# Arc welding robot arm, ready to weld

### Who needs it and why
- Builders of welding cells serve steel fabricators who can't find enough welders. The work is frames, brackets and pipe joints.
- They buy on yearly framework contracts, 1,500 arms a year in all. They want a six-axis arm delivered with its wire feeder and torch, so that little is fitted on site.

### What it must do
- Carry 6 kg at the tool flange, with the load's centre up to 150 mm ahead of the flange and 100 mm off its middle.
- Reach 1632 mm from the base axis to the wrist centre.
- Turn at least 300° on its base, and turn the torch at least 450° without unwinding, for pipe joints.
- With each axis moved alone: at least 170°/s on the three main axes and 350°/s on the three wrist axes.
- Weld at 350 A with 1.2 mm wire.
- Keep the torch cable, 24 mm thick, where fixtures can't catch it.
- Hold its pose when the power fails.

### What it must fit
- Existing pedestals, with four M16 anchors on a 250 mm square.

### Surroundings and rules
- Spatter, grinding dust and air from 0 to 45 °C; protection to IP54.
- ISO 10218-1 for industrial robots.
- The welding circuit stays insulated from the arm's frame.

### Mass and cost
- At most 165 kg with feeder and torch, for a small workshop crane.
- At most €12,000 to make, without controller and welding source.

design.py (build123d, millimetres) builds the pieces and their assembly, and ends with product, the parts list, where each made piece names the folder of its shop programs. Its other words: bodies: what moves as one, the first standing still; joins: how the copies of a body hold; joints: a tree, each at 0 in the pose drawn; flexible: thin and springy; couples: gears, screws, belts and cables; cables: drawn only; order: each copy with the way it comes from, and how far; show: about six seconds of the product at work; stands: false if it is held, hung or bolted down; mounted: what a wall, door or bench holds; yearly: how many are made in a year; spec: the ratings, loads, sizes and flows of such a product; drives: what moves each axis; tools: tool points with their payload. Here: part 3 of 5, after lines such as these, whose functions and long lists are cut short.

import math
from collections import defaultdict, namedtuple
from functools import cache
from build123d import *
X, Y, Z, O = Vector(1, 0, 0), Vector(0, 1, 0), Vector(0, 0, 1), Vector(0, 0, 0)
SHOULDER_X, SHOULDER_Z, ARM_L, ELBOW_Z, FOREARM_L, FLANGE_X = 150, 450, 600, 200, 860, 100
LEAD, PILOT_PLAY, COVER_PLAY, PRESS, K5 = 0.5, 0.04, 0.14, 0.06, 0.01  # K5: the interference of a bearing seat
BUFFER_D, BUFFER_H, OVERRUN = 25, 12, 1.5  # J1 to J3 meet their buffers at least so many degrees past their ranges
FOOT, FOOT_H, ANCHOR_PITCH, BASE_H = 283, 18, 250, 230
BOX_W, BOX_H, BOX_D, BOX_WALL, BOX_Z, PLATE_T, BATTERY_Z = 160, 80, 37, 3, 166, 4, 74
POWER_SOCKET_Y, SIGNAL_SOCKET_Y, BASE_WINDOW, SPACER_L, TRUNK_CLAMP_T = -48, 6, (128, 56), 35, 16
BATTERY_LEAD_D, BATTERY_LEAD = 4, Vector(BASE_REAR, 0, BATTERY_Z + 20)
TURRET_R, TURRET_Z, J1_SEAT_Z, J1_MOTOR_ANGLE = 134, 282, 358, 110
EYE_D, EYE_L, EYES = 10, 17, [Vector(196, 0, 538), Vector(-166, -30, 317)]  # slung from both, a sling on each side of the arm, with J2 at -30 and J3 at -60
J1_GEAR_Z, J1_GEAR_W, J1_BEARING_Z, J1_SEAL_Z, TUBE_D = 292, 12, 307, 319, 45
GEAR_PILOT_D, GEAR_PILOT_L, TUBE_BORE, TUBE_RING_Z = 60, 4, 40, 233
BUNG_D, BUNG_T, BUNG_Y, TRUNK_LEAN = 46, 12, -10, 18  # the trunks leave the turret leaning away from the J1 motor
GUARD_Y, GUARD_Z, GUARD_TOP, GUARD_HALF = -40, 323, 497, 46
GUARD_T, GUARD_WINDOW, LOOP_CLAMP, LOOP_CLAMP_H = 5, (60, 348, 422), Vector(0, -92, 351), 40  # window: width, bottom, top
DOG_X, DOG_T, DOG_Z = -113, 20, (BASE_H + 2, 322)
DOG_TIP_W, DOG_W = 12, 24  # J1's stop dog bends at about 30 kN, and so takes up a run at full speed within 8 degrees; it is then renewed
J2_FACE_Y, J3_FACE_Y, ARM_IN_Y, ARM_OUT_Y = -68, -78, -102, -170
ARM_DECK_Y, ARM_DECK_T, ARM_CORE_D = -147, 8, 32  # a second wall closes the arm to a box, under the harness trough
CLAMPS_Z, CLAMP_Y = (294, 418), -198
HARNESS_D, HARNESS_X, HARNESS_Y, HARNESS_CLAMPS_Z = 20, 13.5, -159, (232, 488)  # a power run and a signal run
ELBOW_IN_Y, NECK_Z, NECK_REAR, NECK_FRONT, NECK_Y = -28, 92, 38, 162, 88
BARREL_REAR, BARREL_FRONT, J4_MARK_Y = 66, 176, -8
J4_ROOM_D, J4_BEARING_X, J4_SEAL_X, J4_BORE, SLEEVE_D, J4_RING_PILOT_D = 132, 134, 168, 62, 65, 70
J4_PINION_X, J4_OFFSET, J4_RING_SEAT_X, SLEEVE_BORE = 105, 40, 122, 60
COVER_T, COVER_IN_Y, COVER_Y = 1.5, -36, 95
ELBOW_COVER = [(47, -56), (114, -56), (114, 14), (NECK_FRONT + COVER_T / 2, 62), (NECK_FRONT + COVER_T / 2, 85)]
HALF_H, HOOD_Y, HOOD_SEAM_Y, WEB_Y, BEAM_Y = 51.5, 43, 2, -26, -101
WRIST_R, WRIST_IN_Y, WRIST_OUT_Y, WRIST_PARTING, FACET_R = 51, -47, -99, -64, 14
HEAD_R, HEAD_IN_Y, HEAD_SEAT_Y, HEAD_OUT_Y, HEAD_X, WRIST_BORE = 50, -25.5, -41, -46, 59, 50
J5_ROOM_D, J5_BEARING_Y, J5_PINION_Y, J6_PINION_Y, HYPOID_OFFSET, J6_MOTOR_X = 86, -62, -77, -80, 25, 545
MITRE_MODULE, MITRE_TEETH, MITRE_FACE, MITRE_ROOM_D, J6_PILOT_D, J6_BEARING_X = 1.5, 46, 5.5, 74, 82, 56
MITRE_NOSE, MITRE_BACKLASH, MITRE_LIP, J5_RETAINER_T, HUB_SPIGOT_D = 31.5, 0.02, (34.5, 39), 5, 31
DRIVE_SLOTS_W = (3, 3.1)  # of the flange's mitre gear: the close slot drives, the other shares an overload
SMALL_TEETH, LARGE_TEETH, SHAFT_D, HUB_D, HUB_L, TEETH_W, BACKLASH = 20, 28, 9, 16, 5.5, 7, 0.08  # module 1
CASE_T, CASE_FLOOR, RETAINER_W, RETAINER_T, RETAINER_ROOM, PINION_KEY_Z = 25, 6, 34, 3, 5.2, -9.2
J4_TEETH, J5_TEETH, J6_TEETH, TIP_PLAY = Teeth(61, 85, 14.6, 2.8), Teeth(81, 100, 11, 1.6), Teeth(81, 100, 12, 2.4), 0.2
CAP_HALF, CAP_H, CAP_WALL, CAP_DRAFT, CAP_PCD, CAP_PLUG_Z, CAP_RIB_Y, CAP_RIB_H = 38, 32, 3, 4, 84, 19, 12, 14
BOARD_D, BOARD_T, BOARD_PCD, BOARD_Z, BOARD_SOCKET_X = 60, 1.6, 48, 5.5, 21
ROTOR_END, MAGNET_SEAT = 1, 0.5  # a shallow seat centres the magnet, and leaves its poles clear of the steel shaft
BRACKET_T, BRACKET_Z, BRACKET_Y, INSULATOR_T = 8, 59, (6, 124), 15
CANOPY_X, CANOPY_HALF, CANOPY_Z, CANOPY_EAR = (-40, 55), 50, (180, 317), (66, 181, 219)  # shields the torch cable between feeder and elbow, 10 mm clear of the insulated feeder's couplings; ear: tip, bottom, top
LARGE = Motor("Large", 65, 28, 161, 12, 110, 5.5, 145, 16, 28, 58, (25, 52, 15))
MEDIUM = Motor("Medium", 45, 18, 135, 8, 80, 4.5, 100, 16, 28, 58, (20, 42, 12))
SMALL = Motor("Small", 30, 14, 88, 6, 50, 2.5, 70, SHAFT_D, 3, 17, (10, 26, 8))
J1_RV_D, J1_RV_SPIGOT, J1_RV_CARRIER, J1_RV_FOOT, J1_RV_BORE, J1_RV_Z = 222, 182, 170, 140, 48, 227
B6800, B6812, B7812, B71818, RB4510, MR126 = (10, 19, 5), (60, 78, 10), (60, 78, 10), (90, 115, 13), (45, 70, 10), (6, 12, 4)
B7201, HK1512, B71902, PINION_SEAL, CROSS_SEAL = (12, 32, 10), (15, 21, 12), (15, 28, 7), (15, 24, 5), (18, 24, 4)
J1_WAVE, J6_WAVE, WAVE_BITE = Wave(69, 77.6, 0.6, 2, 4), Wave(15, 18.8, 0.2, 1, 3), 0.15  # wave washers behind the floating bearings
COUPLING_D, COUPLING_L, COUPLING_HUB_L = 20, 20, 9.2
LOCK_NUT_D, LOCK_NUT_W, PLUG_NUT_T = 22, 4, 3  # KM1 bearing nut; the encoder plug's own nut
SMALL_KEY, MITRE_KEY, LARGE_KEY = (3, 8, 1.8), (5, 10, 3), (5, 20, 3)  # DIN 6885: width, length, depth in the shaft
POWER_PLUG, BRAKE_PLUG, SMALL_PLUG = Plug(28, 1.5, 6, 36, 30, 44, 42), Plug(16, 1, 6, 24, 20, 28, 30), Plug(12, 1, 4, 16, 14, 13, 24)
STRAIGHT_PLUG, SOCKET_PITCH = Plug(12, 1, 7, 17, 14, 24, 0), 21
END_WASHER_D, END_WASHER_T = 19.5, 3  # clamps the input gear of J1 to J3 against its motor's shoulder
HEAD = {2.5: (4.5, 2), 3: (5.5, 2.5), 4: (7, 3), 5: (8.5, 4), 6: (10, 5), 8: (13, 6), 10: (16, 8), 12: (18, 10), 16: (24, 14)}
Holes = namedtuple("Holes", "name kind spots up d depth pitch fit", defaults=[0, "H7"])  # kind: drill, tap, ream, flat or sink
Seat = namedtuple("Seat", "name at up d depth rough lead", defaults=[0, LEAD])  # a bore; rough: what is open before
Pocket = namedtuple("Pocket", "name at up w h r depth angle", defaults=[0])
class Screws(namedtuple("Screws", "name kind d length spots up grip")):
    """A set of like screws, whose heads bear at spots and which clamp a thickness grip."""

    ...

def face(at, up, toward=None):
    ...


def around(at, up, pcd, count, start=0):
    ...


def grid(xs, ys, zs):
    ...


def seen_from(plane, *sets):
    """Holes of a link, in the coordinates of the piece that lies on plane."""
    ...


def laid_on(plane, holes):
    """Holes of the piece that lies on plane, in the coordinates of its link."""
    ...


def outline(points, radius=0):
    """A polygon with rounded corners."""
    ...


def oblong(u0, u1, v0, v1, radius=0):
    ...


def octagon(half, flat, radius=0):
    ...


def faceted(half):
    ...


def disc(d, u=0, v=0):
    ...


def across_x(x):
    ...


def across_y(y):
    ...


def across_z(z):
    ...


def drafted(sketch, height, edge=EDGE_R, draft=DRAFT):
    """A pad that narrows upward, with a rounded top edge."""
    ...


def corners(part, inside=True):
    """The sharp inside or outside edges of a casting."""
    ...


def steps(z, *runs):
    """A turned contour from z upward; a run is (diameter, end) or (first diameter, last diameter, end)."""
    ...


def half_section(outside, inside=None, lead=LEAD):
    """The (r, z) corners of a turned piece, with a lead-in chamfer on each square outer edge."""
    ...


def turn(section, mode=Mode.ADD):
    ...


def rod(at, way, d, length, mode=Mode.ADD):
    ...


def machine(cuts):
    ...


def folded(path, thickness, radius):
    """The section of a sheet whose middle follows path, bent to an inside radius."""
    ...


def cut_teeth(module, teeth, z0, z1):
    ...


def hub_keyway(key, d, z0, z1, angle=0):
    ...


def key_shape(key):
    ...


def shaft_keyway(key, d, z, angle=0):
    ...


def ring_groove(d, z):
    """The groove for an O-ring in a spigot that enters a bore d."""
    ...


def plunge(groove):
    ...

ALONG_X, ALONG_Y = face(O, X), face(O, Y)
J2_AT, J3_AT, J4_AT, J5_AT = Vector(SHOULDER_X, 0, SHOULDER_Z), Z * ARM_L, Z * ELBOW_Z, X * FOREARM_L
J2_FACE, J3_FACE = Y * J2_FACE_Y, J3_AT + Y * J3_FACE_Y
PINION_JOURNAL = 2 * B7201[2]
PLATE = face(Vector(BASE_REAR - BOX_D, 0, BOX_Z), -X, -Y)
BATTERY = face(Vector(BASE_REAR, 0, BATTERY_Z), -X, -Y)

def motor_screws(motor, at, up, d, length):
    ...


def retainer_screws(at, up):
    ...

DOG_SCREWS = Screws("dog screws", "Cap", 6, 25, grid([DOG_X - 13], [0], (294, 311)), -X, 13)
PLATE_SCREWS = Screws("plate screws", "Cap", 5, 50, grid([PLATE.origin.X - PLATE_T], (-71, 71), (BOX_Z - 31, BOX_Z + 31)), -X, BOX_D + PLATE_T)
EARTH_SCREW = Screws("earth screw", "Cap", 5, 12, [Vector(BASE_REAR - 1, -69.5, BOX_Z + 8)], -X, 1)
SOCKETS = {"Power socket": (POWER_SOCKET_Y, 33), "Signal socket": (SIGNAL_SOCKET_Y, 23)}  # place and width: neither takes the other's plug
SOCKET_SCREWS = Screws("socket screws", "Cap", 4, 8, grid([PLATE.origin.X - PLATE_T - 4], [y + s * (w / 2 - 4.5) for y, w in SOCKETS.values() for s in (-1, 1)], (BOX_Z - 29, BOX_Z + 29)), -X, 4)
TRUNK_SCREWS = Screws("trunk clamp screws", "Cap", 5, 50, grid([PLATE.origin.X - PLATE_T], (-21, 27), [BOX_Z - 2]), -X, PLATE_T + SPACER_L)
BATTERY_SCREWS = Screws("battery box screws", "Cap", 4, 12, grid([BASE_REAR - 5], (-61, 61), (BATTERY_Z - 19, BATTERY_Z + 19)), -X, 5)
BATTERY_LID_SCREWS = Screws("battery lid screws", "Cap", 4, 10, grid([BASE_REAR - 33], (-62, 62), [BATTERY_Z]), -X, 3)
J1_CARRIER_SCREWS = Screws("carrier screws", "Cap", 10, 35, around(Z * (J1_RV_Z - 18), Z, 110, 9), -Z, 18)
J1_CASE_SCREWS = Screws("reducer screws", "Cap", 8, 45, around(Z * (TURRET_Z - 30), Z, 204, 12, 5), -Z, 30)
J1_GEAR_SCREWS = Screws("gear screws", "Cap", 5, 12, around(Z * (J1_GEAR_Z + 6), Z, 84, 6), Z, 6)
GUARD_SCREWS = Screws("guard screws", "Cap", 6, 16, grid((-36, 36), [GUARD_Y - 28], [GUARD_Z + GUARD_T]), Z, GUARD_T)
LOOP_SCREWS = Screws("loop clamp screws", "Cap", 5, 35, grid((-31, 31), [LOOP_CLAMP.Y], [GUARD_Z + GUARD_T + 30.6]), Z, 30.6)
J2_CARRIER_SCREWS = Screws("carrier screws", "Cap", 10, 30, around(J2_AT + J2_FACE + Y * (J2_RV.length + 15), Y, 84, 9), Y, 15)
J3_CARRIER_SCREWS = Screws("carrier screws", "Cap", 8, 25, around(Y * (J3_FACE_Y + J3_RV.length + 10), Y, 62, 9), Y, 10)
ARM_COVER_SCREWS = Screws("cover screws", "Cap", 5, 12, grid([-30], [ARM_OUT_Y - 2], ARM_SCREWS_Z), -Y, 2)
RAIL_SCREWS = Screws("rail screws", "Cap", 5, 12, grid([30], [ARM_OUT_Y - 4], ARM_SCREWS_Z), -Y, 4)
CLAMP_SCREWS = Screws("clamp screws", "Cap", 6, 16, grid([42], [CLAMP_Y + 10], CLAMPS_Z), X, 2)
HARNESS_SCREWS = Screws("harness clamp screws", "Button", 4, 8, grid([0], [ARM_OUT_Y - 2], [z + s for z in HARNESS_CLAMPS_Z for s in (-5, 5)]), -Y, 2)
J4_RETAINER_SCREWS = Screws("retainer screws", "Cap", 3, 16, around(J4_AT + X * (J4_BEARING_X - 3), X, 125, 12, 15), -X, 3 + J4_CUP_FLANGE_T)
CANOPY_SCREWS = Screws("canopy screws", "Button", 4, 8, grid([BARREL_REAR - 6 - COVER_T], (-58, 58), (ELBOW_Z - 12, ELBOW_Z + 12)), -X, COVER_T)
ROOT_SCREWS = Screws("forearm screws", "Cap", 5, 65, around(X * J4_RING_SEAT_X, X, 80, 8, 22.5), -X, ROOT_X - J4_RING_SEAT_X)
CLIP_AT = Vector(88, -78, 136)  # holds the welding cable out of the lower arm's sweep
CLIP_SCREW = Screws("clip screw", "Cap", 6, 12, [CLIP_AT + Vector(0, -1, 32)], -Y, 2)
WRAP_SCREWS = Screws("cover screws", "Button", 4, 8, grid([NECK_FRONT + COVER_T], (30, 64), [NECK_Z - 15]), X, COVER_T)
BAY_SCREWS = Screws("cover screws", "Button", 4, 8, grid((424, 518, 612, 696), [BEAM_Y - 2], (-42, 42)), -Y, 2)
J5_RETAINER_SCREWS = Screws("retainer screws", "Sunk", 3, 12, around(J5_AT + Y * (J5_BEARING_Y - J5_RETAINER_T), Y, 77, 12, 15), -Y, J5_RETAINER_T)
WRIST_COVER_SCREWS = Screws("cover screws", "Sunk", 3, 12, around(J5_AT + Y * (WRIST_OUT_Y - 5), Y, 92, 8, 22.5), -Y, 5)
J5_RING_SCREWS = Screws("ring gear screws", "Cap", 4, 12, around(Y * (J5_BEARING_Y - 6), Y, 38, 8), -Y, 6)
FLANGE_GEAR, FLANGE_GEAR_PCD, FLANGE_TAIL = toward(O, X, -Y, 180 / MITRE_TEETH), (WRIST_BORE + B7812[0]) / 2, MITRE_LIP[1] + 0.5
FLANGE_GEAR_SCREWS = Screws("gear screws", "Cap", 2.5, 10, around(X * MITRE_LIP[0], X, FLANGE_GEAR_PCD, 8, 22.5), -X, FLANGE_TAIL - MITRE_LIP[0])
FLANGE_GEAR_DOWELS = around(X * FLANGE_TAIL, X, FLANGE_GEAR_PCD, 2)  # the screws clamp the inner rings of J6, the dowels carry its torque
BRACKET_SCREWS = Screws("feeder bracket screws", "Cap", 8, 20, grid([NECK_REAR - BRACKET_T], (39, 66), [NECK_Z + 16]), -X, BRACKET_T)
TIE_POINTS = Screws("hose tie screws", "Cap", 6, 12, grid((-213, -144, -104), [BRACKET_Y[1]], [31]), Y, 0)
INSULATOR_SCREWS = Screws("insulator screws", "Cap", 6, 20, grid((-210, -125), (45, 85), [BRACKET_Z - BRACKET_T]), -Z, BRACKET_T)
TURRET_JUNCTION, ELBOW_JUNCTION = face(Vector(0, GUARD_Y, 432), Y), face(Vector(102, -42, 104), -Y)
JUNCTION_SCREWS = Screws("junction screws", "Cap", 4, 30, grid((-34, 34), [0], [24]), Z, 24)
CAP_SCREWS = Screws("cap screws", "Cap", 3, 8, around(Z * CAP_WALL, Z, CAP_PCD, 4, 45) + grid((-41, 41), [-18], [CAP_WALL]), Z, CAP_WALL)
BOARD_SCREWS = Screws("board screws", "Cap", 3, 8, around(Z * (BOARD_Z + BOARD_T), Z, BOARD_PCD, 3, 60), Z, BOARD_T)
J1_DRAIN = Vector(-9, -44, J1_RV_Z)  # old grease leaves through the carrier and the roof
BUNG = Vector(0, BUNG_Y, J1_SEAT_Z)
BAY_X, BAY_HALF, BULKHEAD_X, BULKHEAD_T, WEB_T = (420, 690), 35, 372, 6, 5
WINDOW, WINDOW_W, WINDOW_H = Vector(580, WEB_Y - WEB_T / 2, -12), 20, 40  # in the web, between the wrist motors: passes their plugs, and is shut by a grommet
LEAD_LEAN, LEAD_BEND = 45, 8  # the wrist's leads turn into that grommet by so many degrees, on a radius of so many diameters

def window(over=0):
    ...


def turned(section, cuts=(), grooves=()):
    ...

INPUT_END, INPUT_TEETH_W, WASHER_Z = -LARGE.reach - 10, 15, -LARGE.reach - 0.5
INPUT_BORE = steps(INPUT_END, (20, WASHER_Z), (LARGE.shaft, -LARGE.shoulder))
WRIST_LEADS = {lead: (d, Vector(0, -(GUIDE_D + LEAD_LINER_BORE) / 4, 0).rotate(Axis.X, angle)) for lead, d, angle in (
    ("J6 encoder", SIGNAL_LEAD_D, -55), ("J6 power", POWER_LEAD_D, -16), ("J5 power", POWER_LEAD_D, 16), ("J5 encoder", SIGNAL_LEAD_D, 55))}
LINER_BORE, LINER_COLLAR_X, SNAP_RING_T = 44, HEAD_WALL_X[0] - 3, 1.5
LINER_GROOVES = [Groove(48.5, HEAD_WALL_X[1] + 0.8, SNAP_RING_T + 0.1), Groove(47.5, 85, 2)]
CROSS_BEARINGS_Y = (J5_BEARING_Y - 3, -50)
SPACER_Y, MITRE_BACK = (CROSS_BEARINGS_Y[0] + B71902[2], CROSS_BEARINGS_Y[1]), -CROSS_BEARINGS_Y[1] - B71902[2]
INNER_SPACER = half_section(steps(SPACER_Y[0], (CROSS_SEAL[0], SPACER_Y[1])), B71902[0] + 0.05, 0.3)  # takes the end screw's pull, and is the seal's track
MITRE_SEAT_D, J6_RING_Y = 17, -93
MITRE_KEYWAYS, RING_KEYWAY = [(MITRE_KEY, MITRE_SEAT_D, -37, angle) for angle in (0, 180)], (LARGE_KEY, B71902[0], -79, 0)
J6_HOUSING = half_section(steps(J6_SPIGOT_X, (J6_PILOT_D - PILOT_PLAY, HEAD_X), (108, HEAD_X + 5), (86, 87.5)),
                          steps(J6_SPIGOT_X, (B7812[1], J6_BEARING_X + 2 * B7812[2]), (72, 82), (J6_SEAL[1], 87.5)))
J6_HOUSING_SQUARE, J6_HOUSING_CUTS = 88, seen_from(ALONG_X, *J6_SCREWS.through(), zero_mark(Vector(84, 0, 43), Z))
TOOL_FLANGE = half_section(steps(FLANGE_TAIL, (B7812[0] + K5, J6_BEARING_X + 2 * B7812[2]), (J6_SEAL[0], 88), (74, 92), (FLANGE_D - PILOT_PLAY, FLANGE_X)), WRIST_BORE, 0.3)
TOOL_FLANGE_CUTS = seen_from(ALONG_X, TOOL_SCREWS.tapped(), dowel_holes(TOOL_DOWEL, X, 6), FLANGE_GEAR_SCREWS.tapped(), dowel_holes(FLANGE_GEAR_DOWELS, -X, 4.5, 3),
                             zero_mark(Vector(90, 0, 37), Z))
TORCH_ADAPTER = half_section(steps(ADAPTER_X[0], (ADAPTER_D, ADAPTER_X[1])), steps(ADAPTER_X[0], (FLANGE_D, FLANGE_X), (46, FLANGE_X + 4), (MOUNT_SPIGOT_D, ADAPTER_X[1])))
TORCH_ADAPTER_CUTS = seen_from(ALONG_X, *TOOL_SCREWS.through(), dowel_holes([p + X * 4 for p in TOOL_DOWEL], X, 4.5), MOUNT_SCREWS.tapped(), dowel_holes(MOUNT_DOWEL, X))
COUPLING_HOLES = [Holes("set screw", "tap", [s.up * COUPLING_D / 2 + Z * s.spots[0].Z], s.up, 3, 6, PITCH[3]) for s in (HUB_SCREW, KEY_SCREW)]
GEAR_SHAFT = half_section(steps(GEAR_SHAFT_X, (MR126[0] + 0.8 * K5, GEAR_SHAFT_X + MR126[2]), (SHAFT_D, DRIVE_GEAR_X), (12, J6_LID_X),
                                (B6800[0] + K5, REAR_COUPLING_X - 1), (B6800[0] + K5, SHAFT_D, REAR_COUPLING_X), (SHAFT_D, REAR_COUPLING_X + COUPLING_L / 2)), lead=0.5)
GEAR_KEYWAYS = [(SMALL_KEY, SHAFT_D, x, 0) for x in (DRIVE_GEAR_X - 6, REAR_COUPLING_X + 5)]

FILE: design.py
def make_j6_gear_shaft():
    with BuildPart() as part:
        turn(GEAR_SHAFT)
        for keyway in GEAR_KEYWAYS:
            shaft_keyway(*keyway)
    return part.part


def make_coupling():  # two hubs, each bolted at two points to a flexing disc between them, are drawn as one
    with BuildPart() as part:
        for z, angle in ((-COUPLING_HUB_L, 45), (-COUPLING_L, 135)):
            turn(half_section(steps(z, (COUPLING_D, z + COUPLING_HUB_L)), SHAFT_D))
            for spot in around(Z * -COUPLING_L / 2, Z, 16, 2, angle):
                rod(spot, Z if z > -COUPLING_L else -Z, 3, 1)
        turn(half_section(steps(-COUPLING_L / 2 - 0.15, (COUPLING_D - 0.5, -COUPLING_L / 2 + 0.15)), 12.5, 0))
        hub_keyway(SMALL_KEY, SHAFT_D, -COUPLING_L, 0)
        machine(COUPLING_HOLES)
    return part.part


def make_inner_spacer():
    return turned(INNER_SPACER)


WRIST_GLASS, WRIST_PLUGS = Vector(-12, WRIST_OUT_Y - 5, 25), grid([16], [WRIST_OUT_Y - 5], (-22, 27))
WRIST_COVER = half_section(steps(WRIST_OUT_Y - 5, (109, WRIST_OUT_Y), (J5_ROOM_D - COVER_PLAY, WRIST_OUT_Y + 5)))
WRIST_COVER_HALF, WRIST_COVER_GROOVE = WRIST_R - 0.5, ring_groove(J5_ROOM_D, WRIST_OUT_Y + 2.3)
WRIST_COVER_CUTS = [Seat("screw room", Z * (WRIST_OUT_Y + 5), Z, 25, 6.5, 0, 0), *seen_from(face(J5_AT, Y), *WRIST_COVER_SCREWS.through()),
                    *seen_from(ALONG_Y, Holes("sight glass", "tap", [WRIST_GLASS], -Y, 16, 13, 1.5), Holes("oil port", "tap", WRIST_PLUGS, -Y, 10, 12, 1))]


def make_wrist_cover():
    with BuildPart() as part:
        add(turned(WRIST_COVER, WRIST_COVER_CUTS, [WRIST_COVER_GROOVE]))
        extrude(faceted(WRIST_COVER_HALF), WRIST_OUT_Y - 6, mode=Mode.INTERSECT)
    return part.part


def make_j6_housing():
    half = J6_HOUSING_SQUARE / 2
    with BuildPart() as part:
        turn(J6_HOUSING)
        extrude(oblong(-half, half, -half, half), FLANGE_X, mode=Mode.INTERSECT)
        machine(J6_HOUSING_CUTS)
    return part.part


def make_tool_flange():
    return turned(TOOL_FLANGE, TOOL_FLANGE_CUTS)


def make_torch_adapter():
    return turned(TORCH_ADAPTER, TORCH_ADAPTER_CUTS)


# ---------------------------------------------------------------- sheet metal

def plate(plane, sketch, thickness, cuts):
    with BuildPart() as part:
        extrude(plane * sketch, thickness)
        machine(cuts)
    return part.part


def opening(name, at, up, d, depth):
    return Holes(name, "flat", [at], up, d, depth)


USER_SOCKET, GAS_INLET, AIR_INLET = (PLATE.origin + Vector(-PLATE_T, y, z) for y, z in ((52, 13), (34, -19), (57, -19)))
TOOL_SOCKET, AIR_OUTLET = Vector(104, COVER_Y, 47), Vector(87, COVER_Y, 17)
PLATE_CUTS = [*[Pocket("socket window", PLATE.origin + Y * y, X, w - 7, 46, 3, PLATE_T) for y, w in SOCKETS.values()], *PLATE_SCREWS.through(), *TRUNK_SCREWS.through(), SOCKET_SCREWS.tapped(),
              opening("user socket", USER_SOCKET, -X, 20.4, PLATE_T), *[opening("inlet", at, -X, 10.4, PLATE_T) for at in (GAS_INLET, AIR_INLET)]]


def make_connector_box():
    with BuildPart() as part:
        with BuildSketch():
            RectangleRounded(BOX_W, BOX_H, 2 * BOX_WALL)
            RectangleRounded(BOX_W - 2 * BOX_WALL, BOX_H - 2 * BOX_WALL, BOX_WALL, mode=Mode.SUBTRACT)
        extrude(amount=-BOX_D)
    return part.part


def make_connector_plate():
    return plate(PLATE, oblong(-BOX_W / 2, BOX_W / 2, -BOX_H / 2, BOX_H / 2, 2 * BOX_WALL), PLATE_T, PLATE_CUTS)


GUARD_THREADS = [laid_on(TURRET_JUNCTION, JUNCTION_SCREWS.tapped()), LOOP_SCREWS.tapped(GUARD_T + 2)]
DOG_CUTS = DOG_SCREWS.through(DOG_T - DOG_SCREWS.grip)


def make_cable_guard():  # the window's top edge lies behind the junction, where no cable meets it
    upright, foot, (width, low, high) = GUARD_Y - GUARD_T / 2, GUARD_Z + GUARD_T / 2, GUARD_WINDOW
    with BuildPart() as part:
        extrude(Plane.YZ * folded([(LOOP_CLAMP.Y - 8, foot), (upright, foot), (upright, GUARD_TOP)], GUARD_T, GUARD_T), GUARD_HALF, both=True)
        machine([*GUARD_SCREWS.through(), *GUARD_THREADS, Pocket("harness window", Vector(0, GUARD_Y, (low + high) / 2), Y, width, high - low, 8, GUARD_T)])
    return part.part


def make_stop_dog():
    flank = [(DOG_TIP_W / 2, DOG_Z[0]), (DOG_TIP_W / 2, BASE_H + BUFFER_H), (DOG_W / 2, 260), (DOG_W / 2, DOG_Z[1])]
    return plate(across_x(DOG_X), outline([*flank, *((-u, v) for u, v in reversed(flank))], 2), -DOG_T, DOG_CUTS)


ARM_COVER = [(ARM_OUT_Y - 1 + y, z) for y, z in ((4, 132), (4, 150), (0, 184), (0, 520), (-7, 538))]
ARM_COVER_HALF, STRIP_WALL, STRIP_L = 39, 1.5, 60


def make_arm_cover():
    with BuildPart() as part:
        extrude(Plane.YZ * folded(ARM_COVER, 2, 2), ARM_COVER_HALF, both=True)
        fillet([e for e in part.edges() if e.length < 3 and not 140 < e.center().Z < 530], 8)
        machine(ARM_COVER_SCREWS.through() + RAIL_SCREWS.through() + HARNESS_SCREWS.through())
    return part.part


def make_cable_rail():
    with BuildPart() as part:
        extrude(across_z(264) * folded([(20, ARM_OUT_Y - 3), (41, ARM_OUT_Y - 3), (41, CLAMP_Y - 12)], 2, 2), 184, dir=Z)
        machine(RAIL_SCREWS.through() + CLAMP_SCREWS.through())
    return part.part


COVER_SLOPE = Vector(ELBOW_COVER[3][0] - ELBOW_COVER[2][0], 0, ELBOW_COVER[3][1] - ELBOW_COVER[2][1]).normalized()
SLOPE_FACE = face(Vector(ELBOW_COVER[2][0], 0, ELBOW_COVER[2][1]), Y.cross(COVER_SLOPE), Y)
TIE_HOLES = laid_on(SLOPE_FACE, Holes("cable tie", "flat", grid((-29, -21), (8, 15), [COVER_T]), Z, 3, 2 * COVER_T))
LIP_SLOT = (-8, 74, 55, 61)  # it keeps four thicknesses from the lip's bend


def make_elbow_cover():
    with BuildPart() as part:
        extrude(across_y(COVER_IN_Y) * folded(ELBOW_COVER, COVER_T, COVER_T), COVER_Y - COVER_T - COVER_IN_Y, dir=Y)
        machine([*WRAP_SCREWS.through(), TIE_HOLES])
        extrude(SLOPE_FACE * oblong(*LIP_SLOT, 2), COVER_T, both=True, mode=Mode.SUBTRACT)
    return part.part


def make_elbow_cover_side():
    (rear, low), (front, _), (_, knee), (lip, high) = ELBOW_COVER[:4]
    t = COVER_T / 2
    shape = outline([(rear, low - t), (front + t, low - t), (front + t, knee - t / 2), (lip + t, high - t / 2), (lip + t, high + 8), (rear, high + 8)], 3)
    return plate(across_y(COVER_Y), shape, COVER_T, [
        opening("tool socket", TOOL_SOCKET, Y, 20.4, 3), Holes("socket flange", "flat", [TOOL_SOCKET + X * s for s in (-20, 20)], Y, 3, 3),
        opening("air outlet", AIR_OUTLET, Y, 10.4, 3), opening("spare", Vector(70, COVER_Y, 38), Y, 5, 3), Pocket("strap slot", Vector(60, COVER_Y, 55), Y, 4, 20, 1.5, 3)])


def make_motor_cover():
    return plate(across_y(BEAM_Y), oblong(412, 708, -48, 48, 6), 2, BAY_SCREWS.through())


def make_cable_canopy():  # open below, where leads and hoses come up; its ears turn outward, so that a key reaches their screws
    (rear, front), (low, high), (tip, foot, top) = CANOPY_X, CANOPY_Z, CANOPY_EAR
    half, seat = CANOPY_HALF, BARREL_REAR - 6 - COVER_T / 2
    with BuildPart() as part:
        extrude(across_x(rear) * folded([(-half, low), (-half, high), (half, high), (half, low)], COVER_T, COVER_T), front - rear, dir=X)
        for side in (-1, 1):
            extrude(across_z(foot) * folded([(front - 20, side * half), (seat, side * half), (seat, side * tip)], COVER_T, COVER_T), top - foot, dir=Z)
        machine(CANOPY_SCREWS.through())
    return part.part


PINION_RETAINER_CUTS = [opening("lock nut", O, Z, LOCK_NUT_D + 4, RETAINER_T), *retainer_screws(O, -Z).through()]


def make_pinion_retainer():
    half = RETAINER_W / 2
    return plate(Plane.XY, oblong(-half, half, -half, half, 3.2), -RETAINER_T, PINION_RETAINER_CUTS)


J4_RETAINER_CUTS = [opening("spindle", Z * J4_BEARING_X, Z, 107, 3), *seen_from(face(J4_AT, X), *J4_RETAINER_SCREWS.through())]
J5_RETAINER_CUTS = [opening("hub", Z * J5_BEARING_Y, Z, 62, J5_RETAINER_T), *seen_from(face(J5_AT, Y), *J5_RETAINER_SCREWS.through())]


def make_j4_retainer():
    return plate(across_z(J4_BEARING_X), disc(J4_ROOM_D - 0.6), -3, J4_RETAINER_CUTS)


def make_j5_retainer():
    return plate(across_z(J5_BEARING_Y), disc(J5_ROOM_D - 0.4), -J5_RETAINER_T, J5_RETAINER_CUTS)


def make_feeder_bracket():
    middle, near, far, tab = BRACKET_Z - BRACKET_T / 2, BRACKET_Y[1] - BRACKET_T / 2, BRACKET_Y[0] + BRACKET_T / 2, NECK_REAR - BRACKET_T / 2
    with BuildPart() as part:
        extrude(across_x(-235) * folded([(far, 21), (far, middle), (near, middle), (near, 21)], BRACKET_T, 10), 175, dir=X)
        extrude(across_y(26) * folded([(-70, middle), (tab, middle), (tab, 124)], BRACKET_T, 10), 68, dir=Y)
        machine([*BRACKET_SCREWS.through(), *INSULATOR_SCREWS.through(), TIE_POINTS.tapped()])
    return part.part


# ---------------------------------------------------------------- encoder

CAP_PLUG = Holes("plug", "drill", [Vector(CAP_HALF - CAP_PLUG_Z * math.tan(math.radians(CAP_DRAFT)), 0, CAP_PLUG_Z)], X.rotate(Axis.Y, -CAP_DRAFT),
                 STRAIGHT_PLUG.thread + 0.2, CAP_WALL + 0.5)


def cap_outside():
    with BuildPart() as part:
        extrude(octagon(MEDIUM.half, 20, 3), CAP_WALL, taper=1)
        add(drafted(octagon(CAP_HALF, 16, 6), CAP_H, 3.5, CAP_DRAFT))
        fillet(corners(part), CAP_WALL / 2)
        for spot in grid((-CAP_HALF, CAP_HALF), (-CAP_RIB_Y, CAP_RIB_Y), [0]):
            extrude(Pos(spot) * oblong(-5.5, 5.5, -1.2, 1.2, 0.8), CAP_RIB_H, taper=1)
        machine(CAP_SCREWS.through())
    return part.part


def cap_room():
    return drafted(octagon(CAP_HALF - CAP_WALL, 14.8, 4), CAP_H - CAP_WALL, 1.5, CAP_DRAFT)


def make_encoder_cap():
    with BuildPart() as part:
        add(cap_outside())
        add(cap_room(), mode=Mode.SUBTRACT)
        machine([CAP_PLUG])
    return part.part


def make_encoder_board():
    return plate(Plane.XY, disc(BOARD_D), BOARD_T, [Holes("screws", "flat", around(O, Z, BOARD_PCD, 3, 60), -Z, 3.2, BOARD_T)])


# ---------------------------------------------------------------- servo motors

def motor_stations(m):
    """Bore of the case, end of the case, and both ends of the brake."""
    end = m.length - m.flange
    return 2 * (m.half - round(m.half / 7)), end, end - m.bearing[2] - round(m.length / 6), end - m.bearing[2]


def motor_sockets(m):
    if m is SMALL:
        return [Holes("socket", "tap", [Vector(11, side * SOCKET_PITCH / 2, m.length + 10.5)], X, SMALL_PLUG.thread, 5, SMALL_PLUG.pitch) for side in (1, -1)]
    return [Holes("socket", "tap", [Vector(m.half + 6, 0, z)], X, plug.thread, plug.stub + 1, plug.pitch) for plug, z in ((POWER_PLUG, m.length - m.flange - 20), (BRAKE_PLUG, 30))]


TIE_SCREWS = Screws("tie screws", "Cap", 4, 10, around(Z * (LARGE.length - LARGE.flange + 2.5), Z, 126, 4, 23.3), Z, 2.5)


def case_holes(m):
    return motor_sockets(m) * (m is not SMALL) + [TIE_SCREWS.tapped()] * (m is LARGE)


def make_motor_case(m):
    bore, end, brake, _ = motor_stations(m)
    with BuildPart() as part:
        extrude(octagon(m.half, m.half - m.flange * 0.75 if m is LARGE else m.half - 2.5), m.flange)
        rod(O, -Z, m.pilot - PILOT_PLAY, m.spigot)
        for z0, z1, inset in ((0, m.length * 0.3, 0), (m.length * 0.3, brake, 0.8), (brake, end, 0)):
            extrude(across_z(z0) * octagon(m.half - inset, m.flat - inset / 2, 2), z1 - z0)
        turn(half_section(steps(-m.spigot, (m.bearing[0] + 0.2, 0), (m.bearing[1], m.bearing[2]), (bore, end)), lead=0), Mode.SUBTRACT)
        machine(motor_screws(m, O, Z, {LARGE: 8, MEDIUM: 6, SMALL: 4}[m], 0).through())
        if m is LARGE:
            machine([TIE_SCREWS.tapped()])
        if m is not SMALL:
            plunge(ring_groove(m.pilot, -m.spigot / 2))
            for socket in motor_sockets(m):
                half = socket.d / 2 + 4
                extrude(face(socket.spots[0], X) * oblong(-half, half, -half, half, 3), -8)
                rod(socket.spots[0], -X, socket.d, socket.depth, Mode.SUBTRACT)
    return part.part


def make_motor_stator(m):
    bore, _, brake, _ = motor_stations(m)
    start, coil = m.bearing[2] + 1, m.flange
    return turned(half_section(steps(start, (bore - coil, start + coil), (bore, brake - coil - 1), (bore - coil, brake - 1)), round(bore * 0.58) + 1, 2))


def make_motor_brake(m):
    bore, _, z0, z1 = motor_stations(m)
    return turned(half_section(steps(z0, (bore, z1)), steps(z0, (m.bearing[0] + 4, z0 + 3), (bore - 12, z0 + 6.4), (m.bearing[0] + 4, z1))))


def make_motor_bearing(m):
    return turned(half_section(steps(0, m.bearing[1:]), m.bearing[0] + 0.06))


def make_motor_end_plate(m):
    bore, end, _, boss = motor_stations(m)
    with BuildPart() as part:
        extrude(across_z(end) * octagon(m.half, m.flat + 2 * (m is MEDIUM), 2), m.flange - 5 * (m is LARGE))
        chamfer(part.faces().sort_by(Axis.Z)[-1].edges(), 1.5 if m is LARGE else 0.5)
        if m is LARGE:
            add(across_z(end) * drafted(octagon(49, 22, 4), m.flange, 1.5, 5))
            machine(TIE_SCREWS.through(4.5))
        rod(Z * boss, Z, bore, end - boss)
        if m is SMALL:
            add(across_z(m.length) * drafted(octagon(22, 9.1, 3), 20, 2, 0))
            for socket in motor_sockets(m):
                extrude(face(socket.spots[0], socket.up) * oblong(-30, 30, -10.5, 10.5), 20, mode=Mode.SUBTRACT)
                rod(socket.spots[0], -socket.up, socket.d, socket.depth, Mode.SUBTRACT)
        else:
            for spot in around(Z * m.length, Z, BOARD_PCD, 3, 60):
                rod(spot, Z, 6.5, BOARD_Z)
            machine(end_plate_holes(m))
        turn(half_section(steps(boss, (m.bearing[1], end), (11, m.length + 4)), lead=0), Mode.SUBTRACT)
    return part.part


def end_plate_holes(m):
    return motor_sockets(m) if m is SMALL else seen_from(across_z(-m.length), CAP_SCREWS.tapped(), BOARD_SCREWS.tapped())


SHAFT_SCREW = Screws("shaft screw", "Cap", 6, 16, [Z * (WASHER_Z - END_WASHER_T)], -Z, END_WASHER_T - LARGE.reach - WASHER_Z)  # set with thread lock


def key_station(m):
    return -(m.shoulder + m.reach) / 2


def make_motor_rotor(m):
    bore, end, brake, _ = motor_stations(m)
    journal = m.bearing[0]
    with BuildPart() as part:
        turn(half_section(steps(-m.reach, (m.shaft, -m.shoulder), (journal, m.bearing[2] + m.flange), (round(bore * 0.58), brake - m.flange), (journal, brake + 3.2),
                                (bore - 14, brake + 6.2), (journal, end - 0.5), (9, m.length + ROTOR_END)), lead=0.3))
        shaft_keyway(SMALL_KEY if m is SMALL else LARGE_KEY, m.shaft, key_station(m))
        if m is not SMALL:
            machine([SHAFT_SCREW.tapped(), opening("magnet", Z * (m.length + ROTOR_END), Z, 6.1, MAGNET_SEAT)])
    return part.part


# ---------------------------------------------------------------- reducers and bought gears

def make_j1_reducer_carrier():
    return turned(half_section(steps(J1_RV_Z, (J1_RV_FOOT - PILOT_PLAY, BASE_H + 1), (J1_RV_CARRIER, TURRET_Z - 2)),
                               steps(J1_RV_Z, (J1_RV_BORE, 260), (62, TURRET_Z - 12), (B6812[1] - K5, TURRET_Z - 2))),
                  [J1_CARRIER_SCREWS.tapped(), opening("grease way", J1_DRAIN, -Z, 4, TURRET_Z - J1_RV_Z)])

def make_j1_reducer_case():
    with BuildPart() as part:
        turn(half_section(steps(BASE_H + 2, (J1_RV_D, TURRET_Z), (J1_RV_SPIGOT - PILOT_PLAY, TURRET_Z + 5)), J1_RV_CARRIER + 0.1))
        plunge(ring_groove(J1_RV_SPIGOT, TURRET_Z + 2.5))
        machine(J1_CASE_SCREWS.through(20))
    return part.part


def make_j1_reducer_input():
    return turned(half_section(steps(262, (B6812[0] + K5, TURRET_Z - 2), (65, TURRET_Z + 1), (96, J1_GEAR_Z), (GEAR_PILOT_D - PILOT_PLAY, J1_GEAR_Z + GEAR_PILOT_L - 1)), 50), [J1_GEAR_SCREWS.tapped(12)])


J2_CARRIER_HOLES = seen_from(face(J2_AT + J2_FACE, Y), J2_CARRIER_SCREWS.tapped())
J3_CARRIER_HOLES = seen_from(face(Y * J3_FACE_Y, Y), J3_CARRIER_SCREWS.tapped())


def make_reducer_case(rv, screws, at, outlet):
    with BuildPart() as part:
        turn(half_section(steps(-rv.spigot_l, (rv.spigot - PILOT_PLAY, 0), (rv.flange, rv.flange_t), (rv.body, rv.length - 7)), rv.carrier + 0.06))
        turn(half_section(steps(-rv.spigot_l - 2, (rv.spigot - 4, -rv.spigot_l), (26, rv.input_end - 1)), lead=0))  # end cap with its cylindrical grease core
        plunge(ring_groove(rv.spigot, -4))
        machine(seen_from(face(at, Y), *screws.through(), opening("grease outlet", outlet, -Y, 8, at.Y - outlet.Y)))
    return part.part


def make_reducer_carrier(rv, holes):
    return turned(half_section(steps(1 - rv.spigot_l, (rv.carrier - PILOT_PLAY, rv.length)), 30), holes)


def make_reducer_input():
    with BuildPart() as part:
        turn(half_section(steps(INPUT_END, (28, -LARGE.shoulder)), INPUT_BORE))
        cut_teeth(1, 26, INPUT_END, INPUT_END + INPUT_TEETH_W)
        hub_keyway(LARGE_KEY, LARGE.shaft, INPUT_END, -LARGE.shoulder)
    return part.part


def tips_from_axis(teeth):
    """How far a ring's tips stand from the axis of its pinion, in mesh."""
    return teeth.d / 2 - teeth.depth


def make_hypoid_pinion(teeth):  # its head is drawn at the root diameter, without the spiral tooth that stands on it
    root = 2 * (tips_from_axis(teeth) - TIP_PLAY)
    with BuildPart() as part:
        turn(half_section(steps(-14, (SHAFT_D, -LOCK_NUT_W), (B7201[0], 1), (B7201[0] + K5, PINION_JOURNAL), (17, PINION_JOURNAL + 3),
                                (HK1512[0], teeth.start - 11), (HK1512[0], root, teeth.start - 1), (root, teeth.end)), lead=0))
        shaft_keyway(SMALL_KEY, SHAFT_D, PINION_KEY_Z)
        chamfer(part.edges().group_by(Axis.Z)[0], 0.3)
    return part.part


def ring_gear(section, count, teeth, z, way, inner, outer, cuts=()):
    half, depth = 0.75 * math.pi * inner / count, teeth.depth + TIP_PLAY
    with BuildPart() as gap:
        extrude(Plane.YZ * outline([(-half, 0.2 * way), (half, 0.2 * way), (0, -depth * way)]), (outer - inner) * 1.3)
    with BuildPart() as part:
        turn(section)
        machine(cuts)
        with Locations(*[Rot(0, 0, k * 360 / count) * Pos(inner, 0, z) * Rot(0, 0, 30) for k in range(count)]):
            add(gap.part, mode=Mode.SUBTRACT)
    return part.part


def make_j4_ring_gear():
    teeth_x = J4_PINION_X + tips_from_axis(J4_TEETH)
    section = half_section(steps(teeth_x, (124, 125), (96, J4_BEARING_X)), steps(teeth_x, (91, J4_RING_SEAT_X), (J4_RING_PILOT_D, J4_BEARING_X)))
    return ring_gear(section, 53, J4_TEETH, teeth_x, -1, 44, 62, seen_from(ALONG_X, *ROOT_SCREWS.through()))


def make_j5_ring_gear():  # in mesh its tips pass those of the J6 pinion by 0.9, and the J6 ring's pass the J5 pinion's by 1.1
    teeth_y = J5_PINION_Y + tips_from_axis(J5_TEETH)
    section = half_section(steps(teeth_y, (84, J5_BEARING_Y - J5_RETAINER_T - 0.5), (60, J5_BEARING_Y - 1), (52, J5_BEARING_Y)),
                           steps(teeth_y, (56, teeth_y + 2), (47, J5_BEARING_Y - 6), (HUB_SPIGOT_D, J5_BEARING_Y)))
    return ring_gear(section, 75, J5_TEETH, teeth_y, -1, 27, 42, seen_from(ALONG_Y, *J5_RING_SCREWS.through()))


def make_j6_ring_gear():
    teeth_y = J6_PINION_Y - tips_from_axis(J6_TEETH)
    section = half_section(steps(J6_RING_Y, (84, teeth_y), (26, CROSS_BEARINGS_Y[0] - 2), (19, CROSS_BEARINGS_Y[0])), B71902[0])
    with BuildPart() as part:
        add(ring_gear(section, 50, J6_TEETH, teeth_y, 1, 27, 42))
        turn(half_section(steps(teeth_y - J6_TEETH.depth - 2 * TIP_PLAY, (56, teeth_y + 1)), 26, 0), Mode.SUBTRACT)
        hub_keyway(LARGE_KEY, B71902[0], J6_RING_Y, J5_BEARING_Y)
    return part.part


def mitre_tooth(cone):
    """A tooth's section on the back cone: the 20 degree involute of a spur gear whose pitch radius is the cone distance."""
    m, alpha = MITRE_MODULE, math.radians(20)

    def flank(height, side):
        roll = math.acos(cone * math.cos(alpha) / (cone + height))
        half = (math.pi * m - MITRE_BACKLASH) / (4 * cone) + math.tan(alpha) - alpha - math.tan(roll) + roll
        return Vector(cone + height, 0).rotate(Axis.Z, side * math.degrees(half)) - X * cone

    with BuildSketch() as sketch:
        with BuildLine():
            for side in (-1, 1):
                ThreePointArc(*(flank(height, side) for height in (-1.4 * m, 0, m)))
            for height in (-1.4 * m, m):
                Line(flank(height, -1), flank(height, 1))
        make_face()
    return sketch.sketch


def mitre_gear(back):
    """Straight teeth on a 45 degree cone whose apex is the origin; back is the rest of the half section."""
    m, cone = MITRE_MODULE, MITRE_MODULE * MITRE_TEETH / math.sqrt(2)
    slant = Vector(1, 0, 1).normalized()
    root = Vector(cone - 1.25 * m, cone + 1.25 * m) / math.sqrt(2)
    ends = [face(slant * cone * s, slant, Vector(1, 0, -1)) * scale(mitre_tooth(cone), s, about=O) for s in (1 - MITRE_FACE / cone + 0.005, 0.995)]
    with BuildPart() as tooth:
        loft(ends, ruled=True)
    with BuildPart() as part:
        turn([(root.X * MITRE_NOSE / root.Y, MITRE_NOSE), (root.X, root.Y), *back, (back[-1][0], MITRE_NOSE)])
        with PolarLocations(0, MITRE_TEETH):
            add(tooth.part)
    return part.part


def make_cross_mitre_gear():
    with BuildPart() as part:
        add(mitre_gear([(31.5, 37.5), (14, 37.5), (14, MITRE_BACK - 1), (9.5, MITRE_BACK - 1), (9.5, MITRE_BACK), (MITRE_SEAT_D / 2, MITRE_BACK)]))
        for *_, angle in MITRE_KEYWAYS:
            hub_keyway(MITRE_KEY, MITRE_SEAT_D, MITRE_NOSE, MITRE_BACK, angle)
    return part.part


def make_flange_mitre_gear():
    seat, (near, far) = B7812[0] / 2, MITRE_LIP
    with BuildPart() as part:
        add(mitre_gear([(33, 38), (35, 40), (35, 54), (32.5, 54), (32.5, J6_BEARING_X), (seat, J6_BEARING_X), (seat, far), (WRIST_BORE / 2, far)]))
        rod(Z * near, -Z, 2 * seat, 5, Mode.SUBTRACT)
        machine(seen_from(FLANGE_GEAR, *FLANGE_GEAR_SCREWS.through()))
        with BuildSketch(across_z(near)):  # the hub centres the gear, so the dowels lie in radial slots, open to the bore
            for dowel, width in zip(FLANGE_GEAR_DOWELS, DRIVE_SLOTS_W):
                way = FLANGE_GEAR.to_local_coords(dowel - X * FLANGE_TAIL).normalized()
                SlotCenterPoint(way * WRIST_BORE / 2, way * (FLANGE_GEAR_PCD + 1) / 2, width)
        extrude(amount=far - near, mode=Mode.SUBTRACT)
    return part.part


# ---------------------------------------------------------------- standard parts and fittings

def hexagon(flats):
    with BuildSketch() as sketch:
        RegularPolygon(flats / 2, 6, major_radius=False)
    return sketch.sketch


def make_screw(kind, d, length):
    r, tip = d / 2, min(0.12 * d, 0.6)
    head, key = {
        "Cap": ([(r, 0), (HEAD[d][0] / 2, 0), (HEAD[d][0] / 2, 0.9 * d), (HEAD[d][0] / 2 - 0.09 * d, d)], HEAD[d][1]),
        "Button": ([(r, 0), (0.95 * d, 0), (0.95 * d, 0.08 * d), (0.86 * d, 0.22 * d), (0.4 * d, 0.55 * d)], (d + 1) / 2),
        "Sunk": ([(r, -0.62 * d), (1.12 * d, 0)], (d + 1) / 2),
        "Set": ([(r, 0)], d / 2),
    }[kind]
    top = head[-1][1]
    with BuildPart() as part:
        turn([(0, -length), (r - tip, -length), (r, tip - length), *head, (0, top)])
        extrude(across_z(top) * hexagon(key), -d * (0.55 if kind == "Cap" else 0.4), mode=Mode.SUBTRACT)
    return part.part


def make_ring(bore, outside, width, lead=0):
    return turned(half_section(steps(0, (outside, width)), bore, lead))


def make_bearing_ring(size, outer):  # balls, rollers and cage count to the outer ring
    bore, outside, width = size
    race = bore + 0.32 * (outside - bore)
    return make_ring(race + 0.2, outside, width, 0.3) if outer else make_ring(bore, race, width, 0.3)


def make_grooved_ring(size, outer):
    """A ring of a floating deep-groove bearing, whose balls alone hold the outer ring against its spring."""
    bore, outside, width = size
    ball = (outside - bore) / 4
    with BuildPart() as part:
        add(make_bearing_ring(size, outer))
        with Locations((0, 0, width / 2)):
            Torus(bore / 2 + ball * 0.95, ball / 2 - 0.05 * outer, mode=Mode.ADD if outer else Mode.SUBTRACT)
    return part.part


def make_lip_seal(size):  # its rubber rim, 0.2 over the bore, is drawn at the bore's size
    r, rim, w = size[0] / 2, size[1] / 2, size[2]
    return turned([(r + 0.5, 0), (rim, 0), (rim, w), (rim - 1.5, w), (rim - 1.5, 1.2), (r + 1.6, 1.2), (r + 1.4, w - 0.5), (r + 0.4, w - 0.5), (r - 0.2, w - 1.3)])


def make_o_ring(bore, cord=2):  # drawn round, as before it is squeezed
    with BuildPart() as part:
        Torus(bore / 2 - 0.3 * cord, cord / 2)
    return part.part


def make_key(key):
    return plate(Plane.YZ, key_shape(key), key[0], [])


def make_nut(d, flats, height):
    return plate(Plane.XY, hexagon(flats), height, [opening("thread", O, -Z, d, height)])


def make_lock_nut():
    with BuildPart() as part:
        turn(half_section(steps(0, (17, LOCK_NUT_D, 1.3), (LOCK_NUT_D, LOCK_NUT_W)), B7201[0], 0))
        with PolarLocations(LOCK_NUT_D / 2, 4):
            Box(3, 3, 3 * LOCK_NUT_W, mode=Mode.SUBTRACT)
    return part.part


def make_wave_washer(wave):  # drawn a little into the two faces that it presses apart
    rise, count = (wave.fitted - wave.strip) / 2, 8 * wave.waves
    rims = [Edge.make_spline([Vector(d / 2, 0, rise + (rise + WAVE_BITE) * math.cos(k * math.pi / 4)).rotate(Axis.Z, k * 360 / count) for k in range(count)],
                             periodic=True, parameters=list(range(count + 1))) for d in (wave.bore, wave.outside)]
    with BuildPart() as part:
        extrude(Face.make_surface_from_curves(*rims), wave.strip, dir=Z)
    return part.part


def make_snap_ring():
    root = LINER_GROOVES[0].root
    return turned(half_section(steps(0, (root + 4.6, SNAP_RING_T)), root, 0), [Pocket("gap", X * root / 2, -Z, 10, 4, 0, SNAP_RING_T)])


def make_earth_lug():
    with BuildPart() as part:
        turn(half_section(steps(0, (10, EARTH_SCREW.grip)), 5.3, 0))
        extrude(oblong(4, 10, -2, 2), EARTH_SCREW.grip)
        rod(Vector(7, 0, 2.8), X, 5, 7)
    return part.part


AIR_ELBOW_Z, AIR_ELBOW_REACH = -16, 16


def make_air_elbow():
    with BuildPart() as part:
        turn(half_section(steps(-22, (14, -7))))
        rod(Z * AIR_ELBOW_Z, X, 10, AIR_ELBOW_REACH)
        machine([opening("thread", Z * -7, Z, 10, 5.5), opening("way", Z * -7, Z, 7, 12.5), opening("hose", Vector(AIR_ELBOW_REACH, 0, AIR_ELBOW_Z), X, 6, AIR_ELBOW_REACH)])
    return part.part


def make_port_plug():
    with BuildPart() as part:
        turn(half_section(steps(-8, (10, 0), (14, 3))))
        extrude(across_z(3) * hexagon(5), -5, mode=Mode.SUBTRACT)
    return part.part


def make_taper_plug():  # its taper is left out
    with BuildPart() as part:
        turn(half_section(steps(-8, (8, 0))))
        extrude(hexagon(4), -4, mode=Mode.SUBTRACT)
    return part.part


def make_sight_glass():
    return turned(half_section(steps(-6, (16, 0), (20, 2.5))), [opening("window", Z * 2.5, Z, 12, 1.5)])


def make_lifting_eye():
    with BuildPart() as part:
        turn(half_section(steps(-EYE_L, (EYE_D, 0), (25, 3), (25, 15, 8))))
        with Locations(Pos(0, 0, 23) * Rot(90, 0, 0)):
            Torus(17.5, 5)
    return part.part


def make_elbow_plug(plug):
    with BuildPart() as part:
        turn(half_section(steps(-plug.stub, (plug.thread, 0), (plug.nut, plug.height - plug.body * 0.62), (plug.body - 2, plug.height))))
        with Locations(Z * plug.height):
            Sphere(plug.body / 2)
        rod(Z * plug.height, X, plug.body - 3, plug.outlet)
        extrude(face(Vector(plug.outlet - 2, 0, plug.height), X) * hexagon(plug.body - 1), -plug.outlet / 3)
    return part.part


def make_encoder_plug():
    return turned(half_section(steps(-STRAIGHT_PLUG.stub, (STRAIGHT_PLUG.thread, 0), (STRAIGHT_PLUG.nut, 12), (STRAIGHT_PLUG.body, 10, STRAIGHT_PLUG.height))))


def make_harness_junction():
    return plate(Plane.XY, oblong(-42, 42, -15, 15, 3), 30, JUNCTION_SCREWS.through(6))


def make_panel_socket(name):
    """Pins for the motors' power, which comes from the cabinet; sleeves for the encoders."""
    half = SOCKETS[name][1] / 2
    with BuildPart() as part:
        extrude(oblong(-half - 1.5, half + 1.5, -34, 34, 4), 4)
        extrude(across_z(-10) * oblong(4 - half, half - 4, -22.5, 22.5, 3), 10)
        extrude(oblong(-half, half, -25, 25, 4), 26)
        machine([Pocket("insert", Z * 26, Z, 2 * half - 4, 46, 2, 12), Holes("screws", "drill", grid((4.5 - half, half - 4.5), (-29, 29), [4]), Z, 4.5, 4)])
        if name == "Power socket":
            for d, spots in ((3.6, grid((-10.5, -3.5, 3.5, 10.5), [18], [14]) + grid((-7, 0, 7), [10], [14])), (1.6, grid(range(-10, 11, 5), range(-18, 3, 5), [14]))):
                for spot in spots:
                    rod(spot, Z, d, 8)
        else:
            machine([Holes("contacts", "flat", grid((-5, 0, 5), range(-20, 21, 5), [14]), Z, 1.6, 8)])
    return part.part


# Each trunk: its diameter, its end behind the connector plate, and its places in the bundle and under the turret's junction
Trunk = namedtuple("Trunk", "d start place end")
CONTACTS_X = PLATE.origin.X + 6
OUTER_ENDS, INNER_ENDS, SIGNAL_ENDS = (grid([CONTACTS_X], [y], (BOX_Z + 16, BOX_Z + 5, BOX_Z - 6)) for y in (POWER_SOCKET_Y - 6, POWER_SOCKET_Y + 6, SIGNAL_SOCKET_Y))
BUNDLE_CORE, BUNDLE_RING = around(O, Z, 10, 3, 30), around(O, Z, 25, 9, 10)  # the three thickest lie in the middle
TRUNKS = [Trunk(8, INNER_ENDS[0], BUNDLE_CORE[0], (9, -15)),  # J1 power
          Trunk(8, INNER_ENDS[2], BUNDLE_CORE[1], (-14, -15)),  # J2 power
          Trunk(7, OUTER_ENDS[0], BUNDLE_RING[1], (20, -15)),  # J3 power
          Trunk(8, INNER_ENDS[1], BUNDLE_CORE[2], (-5, -17)),  # J4 to J6 power
          Trunk(4, OUTER_ENDS[1], BUNDLE_RING[2], (0, -13)),  # earth
          Trunk(7, OUTER_ENDS[2], BUNDLE_RING[3], (-25, -15)),  # brakes
          Trunk(6.5, SIGNAL_ENDS[0], BUNDLE_RING[0], (28, -15)),  # J1 and J2 encoders
          Trunk(6.5, SIGNAL_ENDS[1], BUNDLE_RING[8], (33, -20)),  # J3 and J4 encoders
          Trunk(6.5, SIGNAL_ENDS[2], BUNDLE_RING[4], (-34, -16)),  # J5 and J6 encoders
          Trunk(7, USER_SOCKET + X * 16, BUNDLE_RING[7], (3, -20)),  # feeder and tool
          Trunk(6, GAS_INLET + X * 12, BUNDLE_RING[5], (-30, -23)),  # gas
          Trunk(6, AIR_INLET + X * 12, BUNDLE_RING[6], (0, -28))]  # air
BACKUP_END, TRUNK_CLAMP_X = Vector(CONTACTS_X, SIGNAL_SOCKET_Y, BOX_Z - 19), PLATE.origin.X + SPACER_L
TRUNK_WAY = Z.rotate(Axis.X, TRUNK_LEAN)


def in_bung(trunk, z):
    at = BUNG + trunk.place.rotate(Axis.X, TRUNK_LEAN)
    return at + TRUNK_WAY * (z - at.Z) / TRUNK_WAY.Z


def make_trunk_clamp():  # comes out with the connector plate; its layers and rubber inserts are drawn as one
    w, h = (size / 2 - 1 for size in BASE_WINDOW)
    leads = [(t.d, t.start) for t in TRUNKS] + [(BATTERY_LEAD_D, BACKUP_END)]
    return plate(across_x(TRUNK_CLAMP_X), oblong(-w, w, BOX_Z - 2 - h, BOX_Z - 2 + h, 11), TRUNK_CLAMP_T,
                 [TRUNK_SCREWS.tapped(), *[opening("lead", Vector(TRUNK_CLAMP_X, p.Y, p.Z), -X, d - 0.4, TRUNK_CLAMP_T) for d, p in leads]])


def make_trunk_bung():  # shuts the mouth of J1, and carries the trunks round with the turret
    with BuildPart() as part:
        add(Pos(BUNG) * turned(half_section(steps(-BUNG_T, (BUNG_D + 2, 0)), lead=1.5)))
        for trunk in TRUNKS:
            rod(in_bung(trunk, BUNG.Z + 5), -TRUNK_WAY, trunk.d, 2 * BUNG_T, Mode.SUBTRACT)
    return part.part


def make_loop_clamp():  # its two halves are drawn as one
    foot, flare = GUARD_Z + GUARD_T, HARNESS_D + 3
    way = turned(half_section(steps(-10, (flare, HARNESS_D - 0.5, -5), (HARNESS_D - 0.5, 5), (HARNESS_D - 0.5, flare, 10)), lead=0))
    with BuildPart() as part:
        extrude(across_y(LOOP_CLAMP.Y) * oblong(-39, 39, foot, foot + LOOP_CLAMP_H, 2), 10, both=True)
        with Locations(*[face(LOOP_CLAMP + X * side * HARNESS_X, Y) for side in (-1, 1)]):
            add(way, mode=Mode.SUBTRACT)
        machine(LOOP_SCREWS.through(LOOP_CLAMP_H - LOOP_SCREWS.grip))
    return part.part


def make_edge_strip():
    half = 1 + STRIP_WALL
    with BuildPart() as part:
        extrude(Plane.YZ * oblong(-half, half, -8, 3, 2.4), STRIP_L / 2, both=True)
        extrude(Plane.YZ * oblong(-0.85, 0.85, -9, 0), STRIP_L, both=True, mode=Mode.SUBTRACT)
    return part.part


def make_round_socket():
    return turned(half_section(steps(-16, (20, 0), (30, 2), (24, 6), (28, 12))))


def make_hose_fitting():
    with BuildPart() as part:
        turn(half_section(steps(-12, (10, 0), (13, 16))))
        extrude(hexagon(17), 6)
        rod(Z * -12, Z, 5, 28, Mode.SUBTRACT)
    return part.part


CELLS_X, BATTERY_INSERTS = (-40.5, -13.5, 13.5, 40.5), seen_from(BATTERY, BATTERY_LID_SCREWS.tapped())


def make_battery_box():
    return plate(Plane.XY, oblong(-68, 68, -29, 29, 5), 30, [Pocket("cells", Z * 30, Z, 108, 50.2, 0.3, 26.6), *seen_from(BATTERY, opening("lead", BATTERY_LEAD, X, BATTERY_LEAD_D, 4)),
                                                             *seen_from(BATTERY, *BATTERY_SCREWS.through(25)), *BATTERY_INSERTS])


def make_battery_lid():
    return plate(across_z(30), oblong(-68, 68, -29, 29, 5), 3, seen_from(BATTERY, *BATTERY_LID_SCREWS.through()))


WELD_CABLE_X, WELD_CABLE_D = 8, 24
CLAMP_HOLE = seen_from(across_z(CLAMPS_Z[0]), CLAMP_SCREWS._replace(spots=CLAMP_SCREWS.spots[:1]).tapped())


def make_cable_clamp():  # its two halves are drawn as one
    return plate(across_z(-12), oblong(-12, 40, CLAMP_Y - 19, CLAMP_Y + 18, 4), 24, [opening("cable", Vector(WELD_CABLE_X, CLAMP_Y, 12), Z, WELD_CABLE_D - 0.5, 24), *CLAMP_HOLE])


HARNESS_HOLES = seen_from(across_z(HARNESS_CLAMPS_Z[0]), HARNESS_SCREWS._replace(spots=HARNESS_SCREWS.spots[:2]).tapped())


def make_harness_clamp():  # its two halves are drawn as one
    runs = Holes("harness", "flat", grid((-HARNESS_X, HARNESS_X), [HARNESS_Y], [10]), Z, HARNESS_D - 0.5, 20)
    return plate(across_z(-10), oblong(-26, 26, ARM_OUT_Y, ARM_DECK_Y - 1, 2), 20, [runs, *HARNESS_HOLES])


def make_cable_clip():  # its band and rubber lining are drawn as one
    with BuildSketch() as band:
        add([disc(WELD_CABLE_D + 3, CLIP_AT.Y, CLIP_AT.Z), oblong(CLIP_AT.Y - 1, CLIP_AT.Y + 1, CLIP_AT.Z, CLIP_SCREW.spots[0].Z + 8)])
        add(disc(WELD_CABLE_D - 0.5, CLIP_AT.Y, CLIP_AT.Z), mode=Mode.SUBTRACT)
    return plate(across_x(CLIP_AT.X - 7.5), band.sketch, 15, CLIP_SCREW.through())


LEAD_WAY, GROMMET_SQUEEZE = X.rotate(Axis.Z, -LEAD_LEAN), 0.7


def in_window(lead, y):
    return WINDOW + Z * 0.75 * WRIST_LEADS[lead][1].Z + LEAD_WAY * (y - WINDOW.Y) / LEAD_WAY.Y


def make_grommet():  # the forearm's only hold on the wrist's leads; its lips are left out
    with BuildPart() as part:
        extrude(across_y(WEB_Y) * window(GROMMET_SQUEEZE), WEB_T)
        for lead, (d, _) in WRIST_LEADS.items():
            rod(in_window(lead, WEB_Y + WEB_T), LEAD_WAY, d, WINDOW_W, Mode.SUBTRACT)
    return part.part


# ---------------------------------------------------------------- wire feeder and torch

FEEDER_Z, FEEDER_FRONT = BRACKET_Z + INSULATOR_T, -66
FEEDER = [(-66, FEEDER_FRONT, 316), (50, FEEDER_FRONT, 358), (130, -102, 330)]  # y, front face, top
FEEDER_SLANT = Vector(FEEDER[2][1] - FEEDER_FRONT, FEEDER[2][0] - FEEDER[1][0], 0)
FEEDER_FITTINGS = [Holes("water", "tap", [Vector(FEEDER_FRONT, 36, 308), Vector(FEEDER_FRONT, 14, 234)], X, 10, 12.5, 1),
                   Holes("gas", "tap", [Vector(FEEDER_FRONT, FEEDER[1][0], 236) + FEEDER_SLANT * 0.8], FEEDER_SLANT.cross(Z).normalized(), 10, 12.5, 1),
                   Holes("blow-out air", "tap", [Vector(FEEDER_FRONT, 37, 197)], X, 10, 12.5, 1)]
FEEDER_LATCH = face(Vector(FEEDER_FRONT, FEEDER[1][0], 303) + FEEDER_SLANT * 0.55, FEEDER_FITTINGS[1].up, Z)
FEEDER_SOCKETS = [Holes("control", "tap", [Vector(FEEDER_FRONT, -12, 105)], X, BRAKE_PLUG.thread, 7, BRAKE_PLUG.pitch),
                  Holes("welding current", "tap", [Vector(FEEDER_FRONT, -46, 160)], X, 20, 17, 1.5),
                  Holes("outlet", "tap", [J4_AT + X * FEEDER_FRONT], X, 20, 17, 1.5)]


def feeder_rear(z):
    return -238 - (z - FEEDER_Z) * math.tan(math.radians(9))
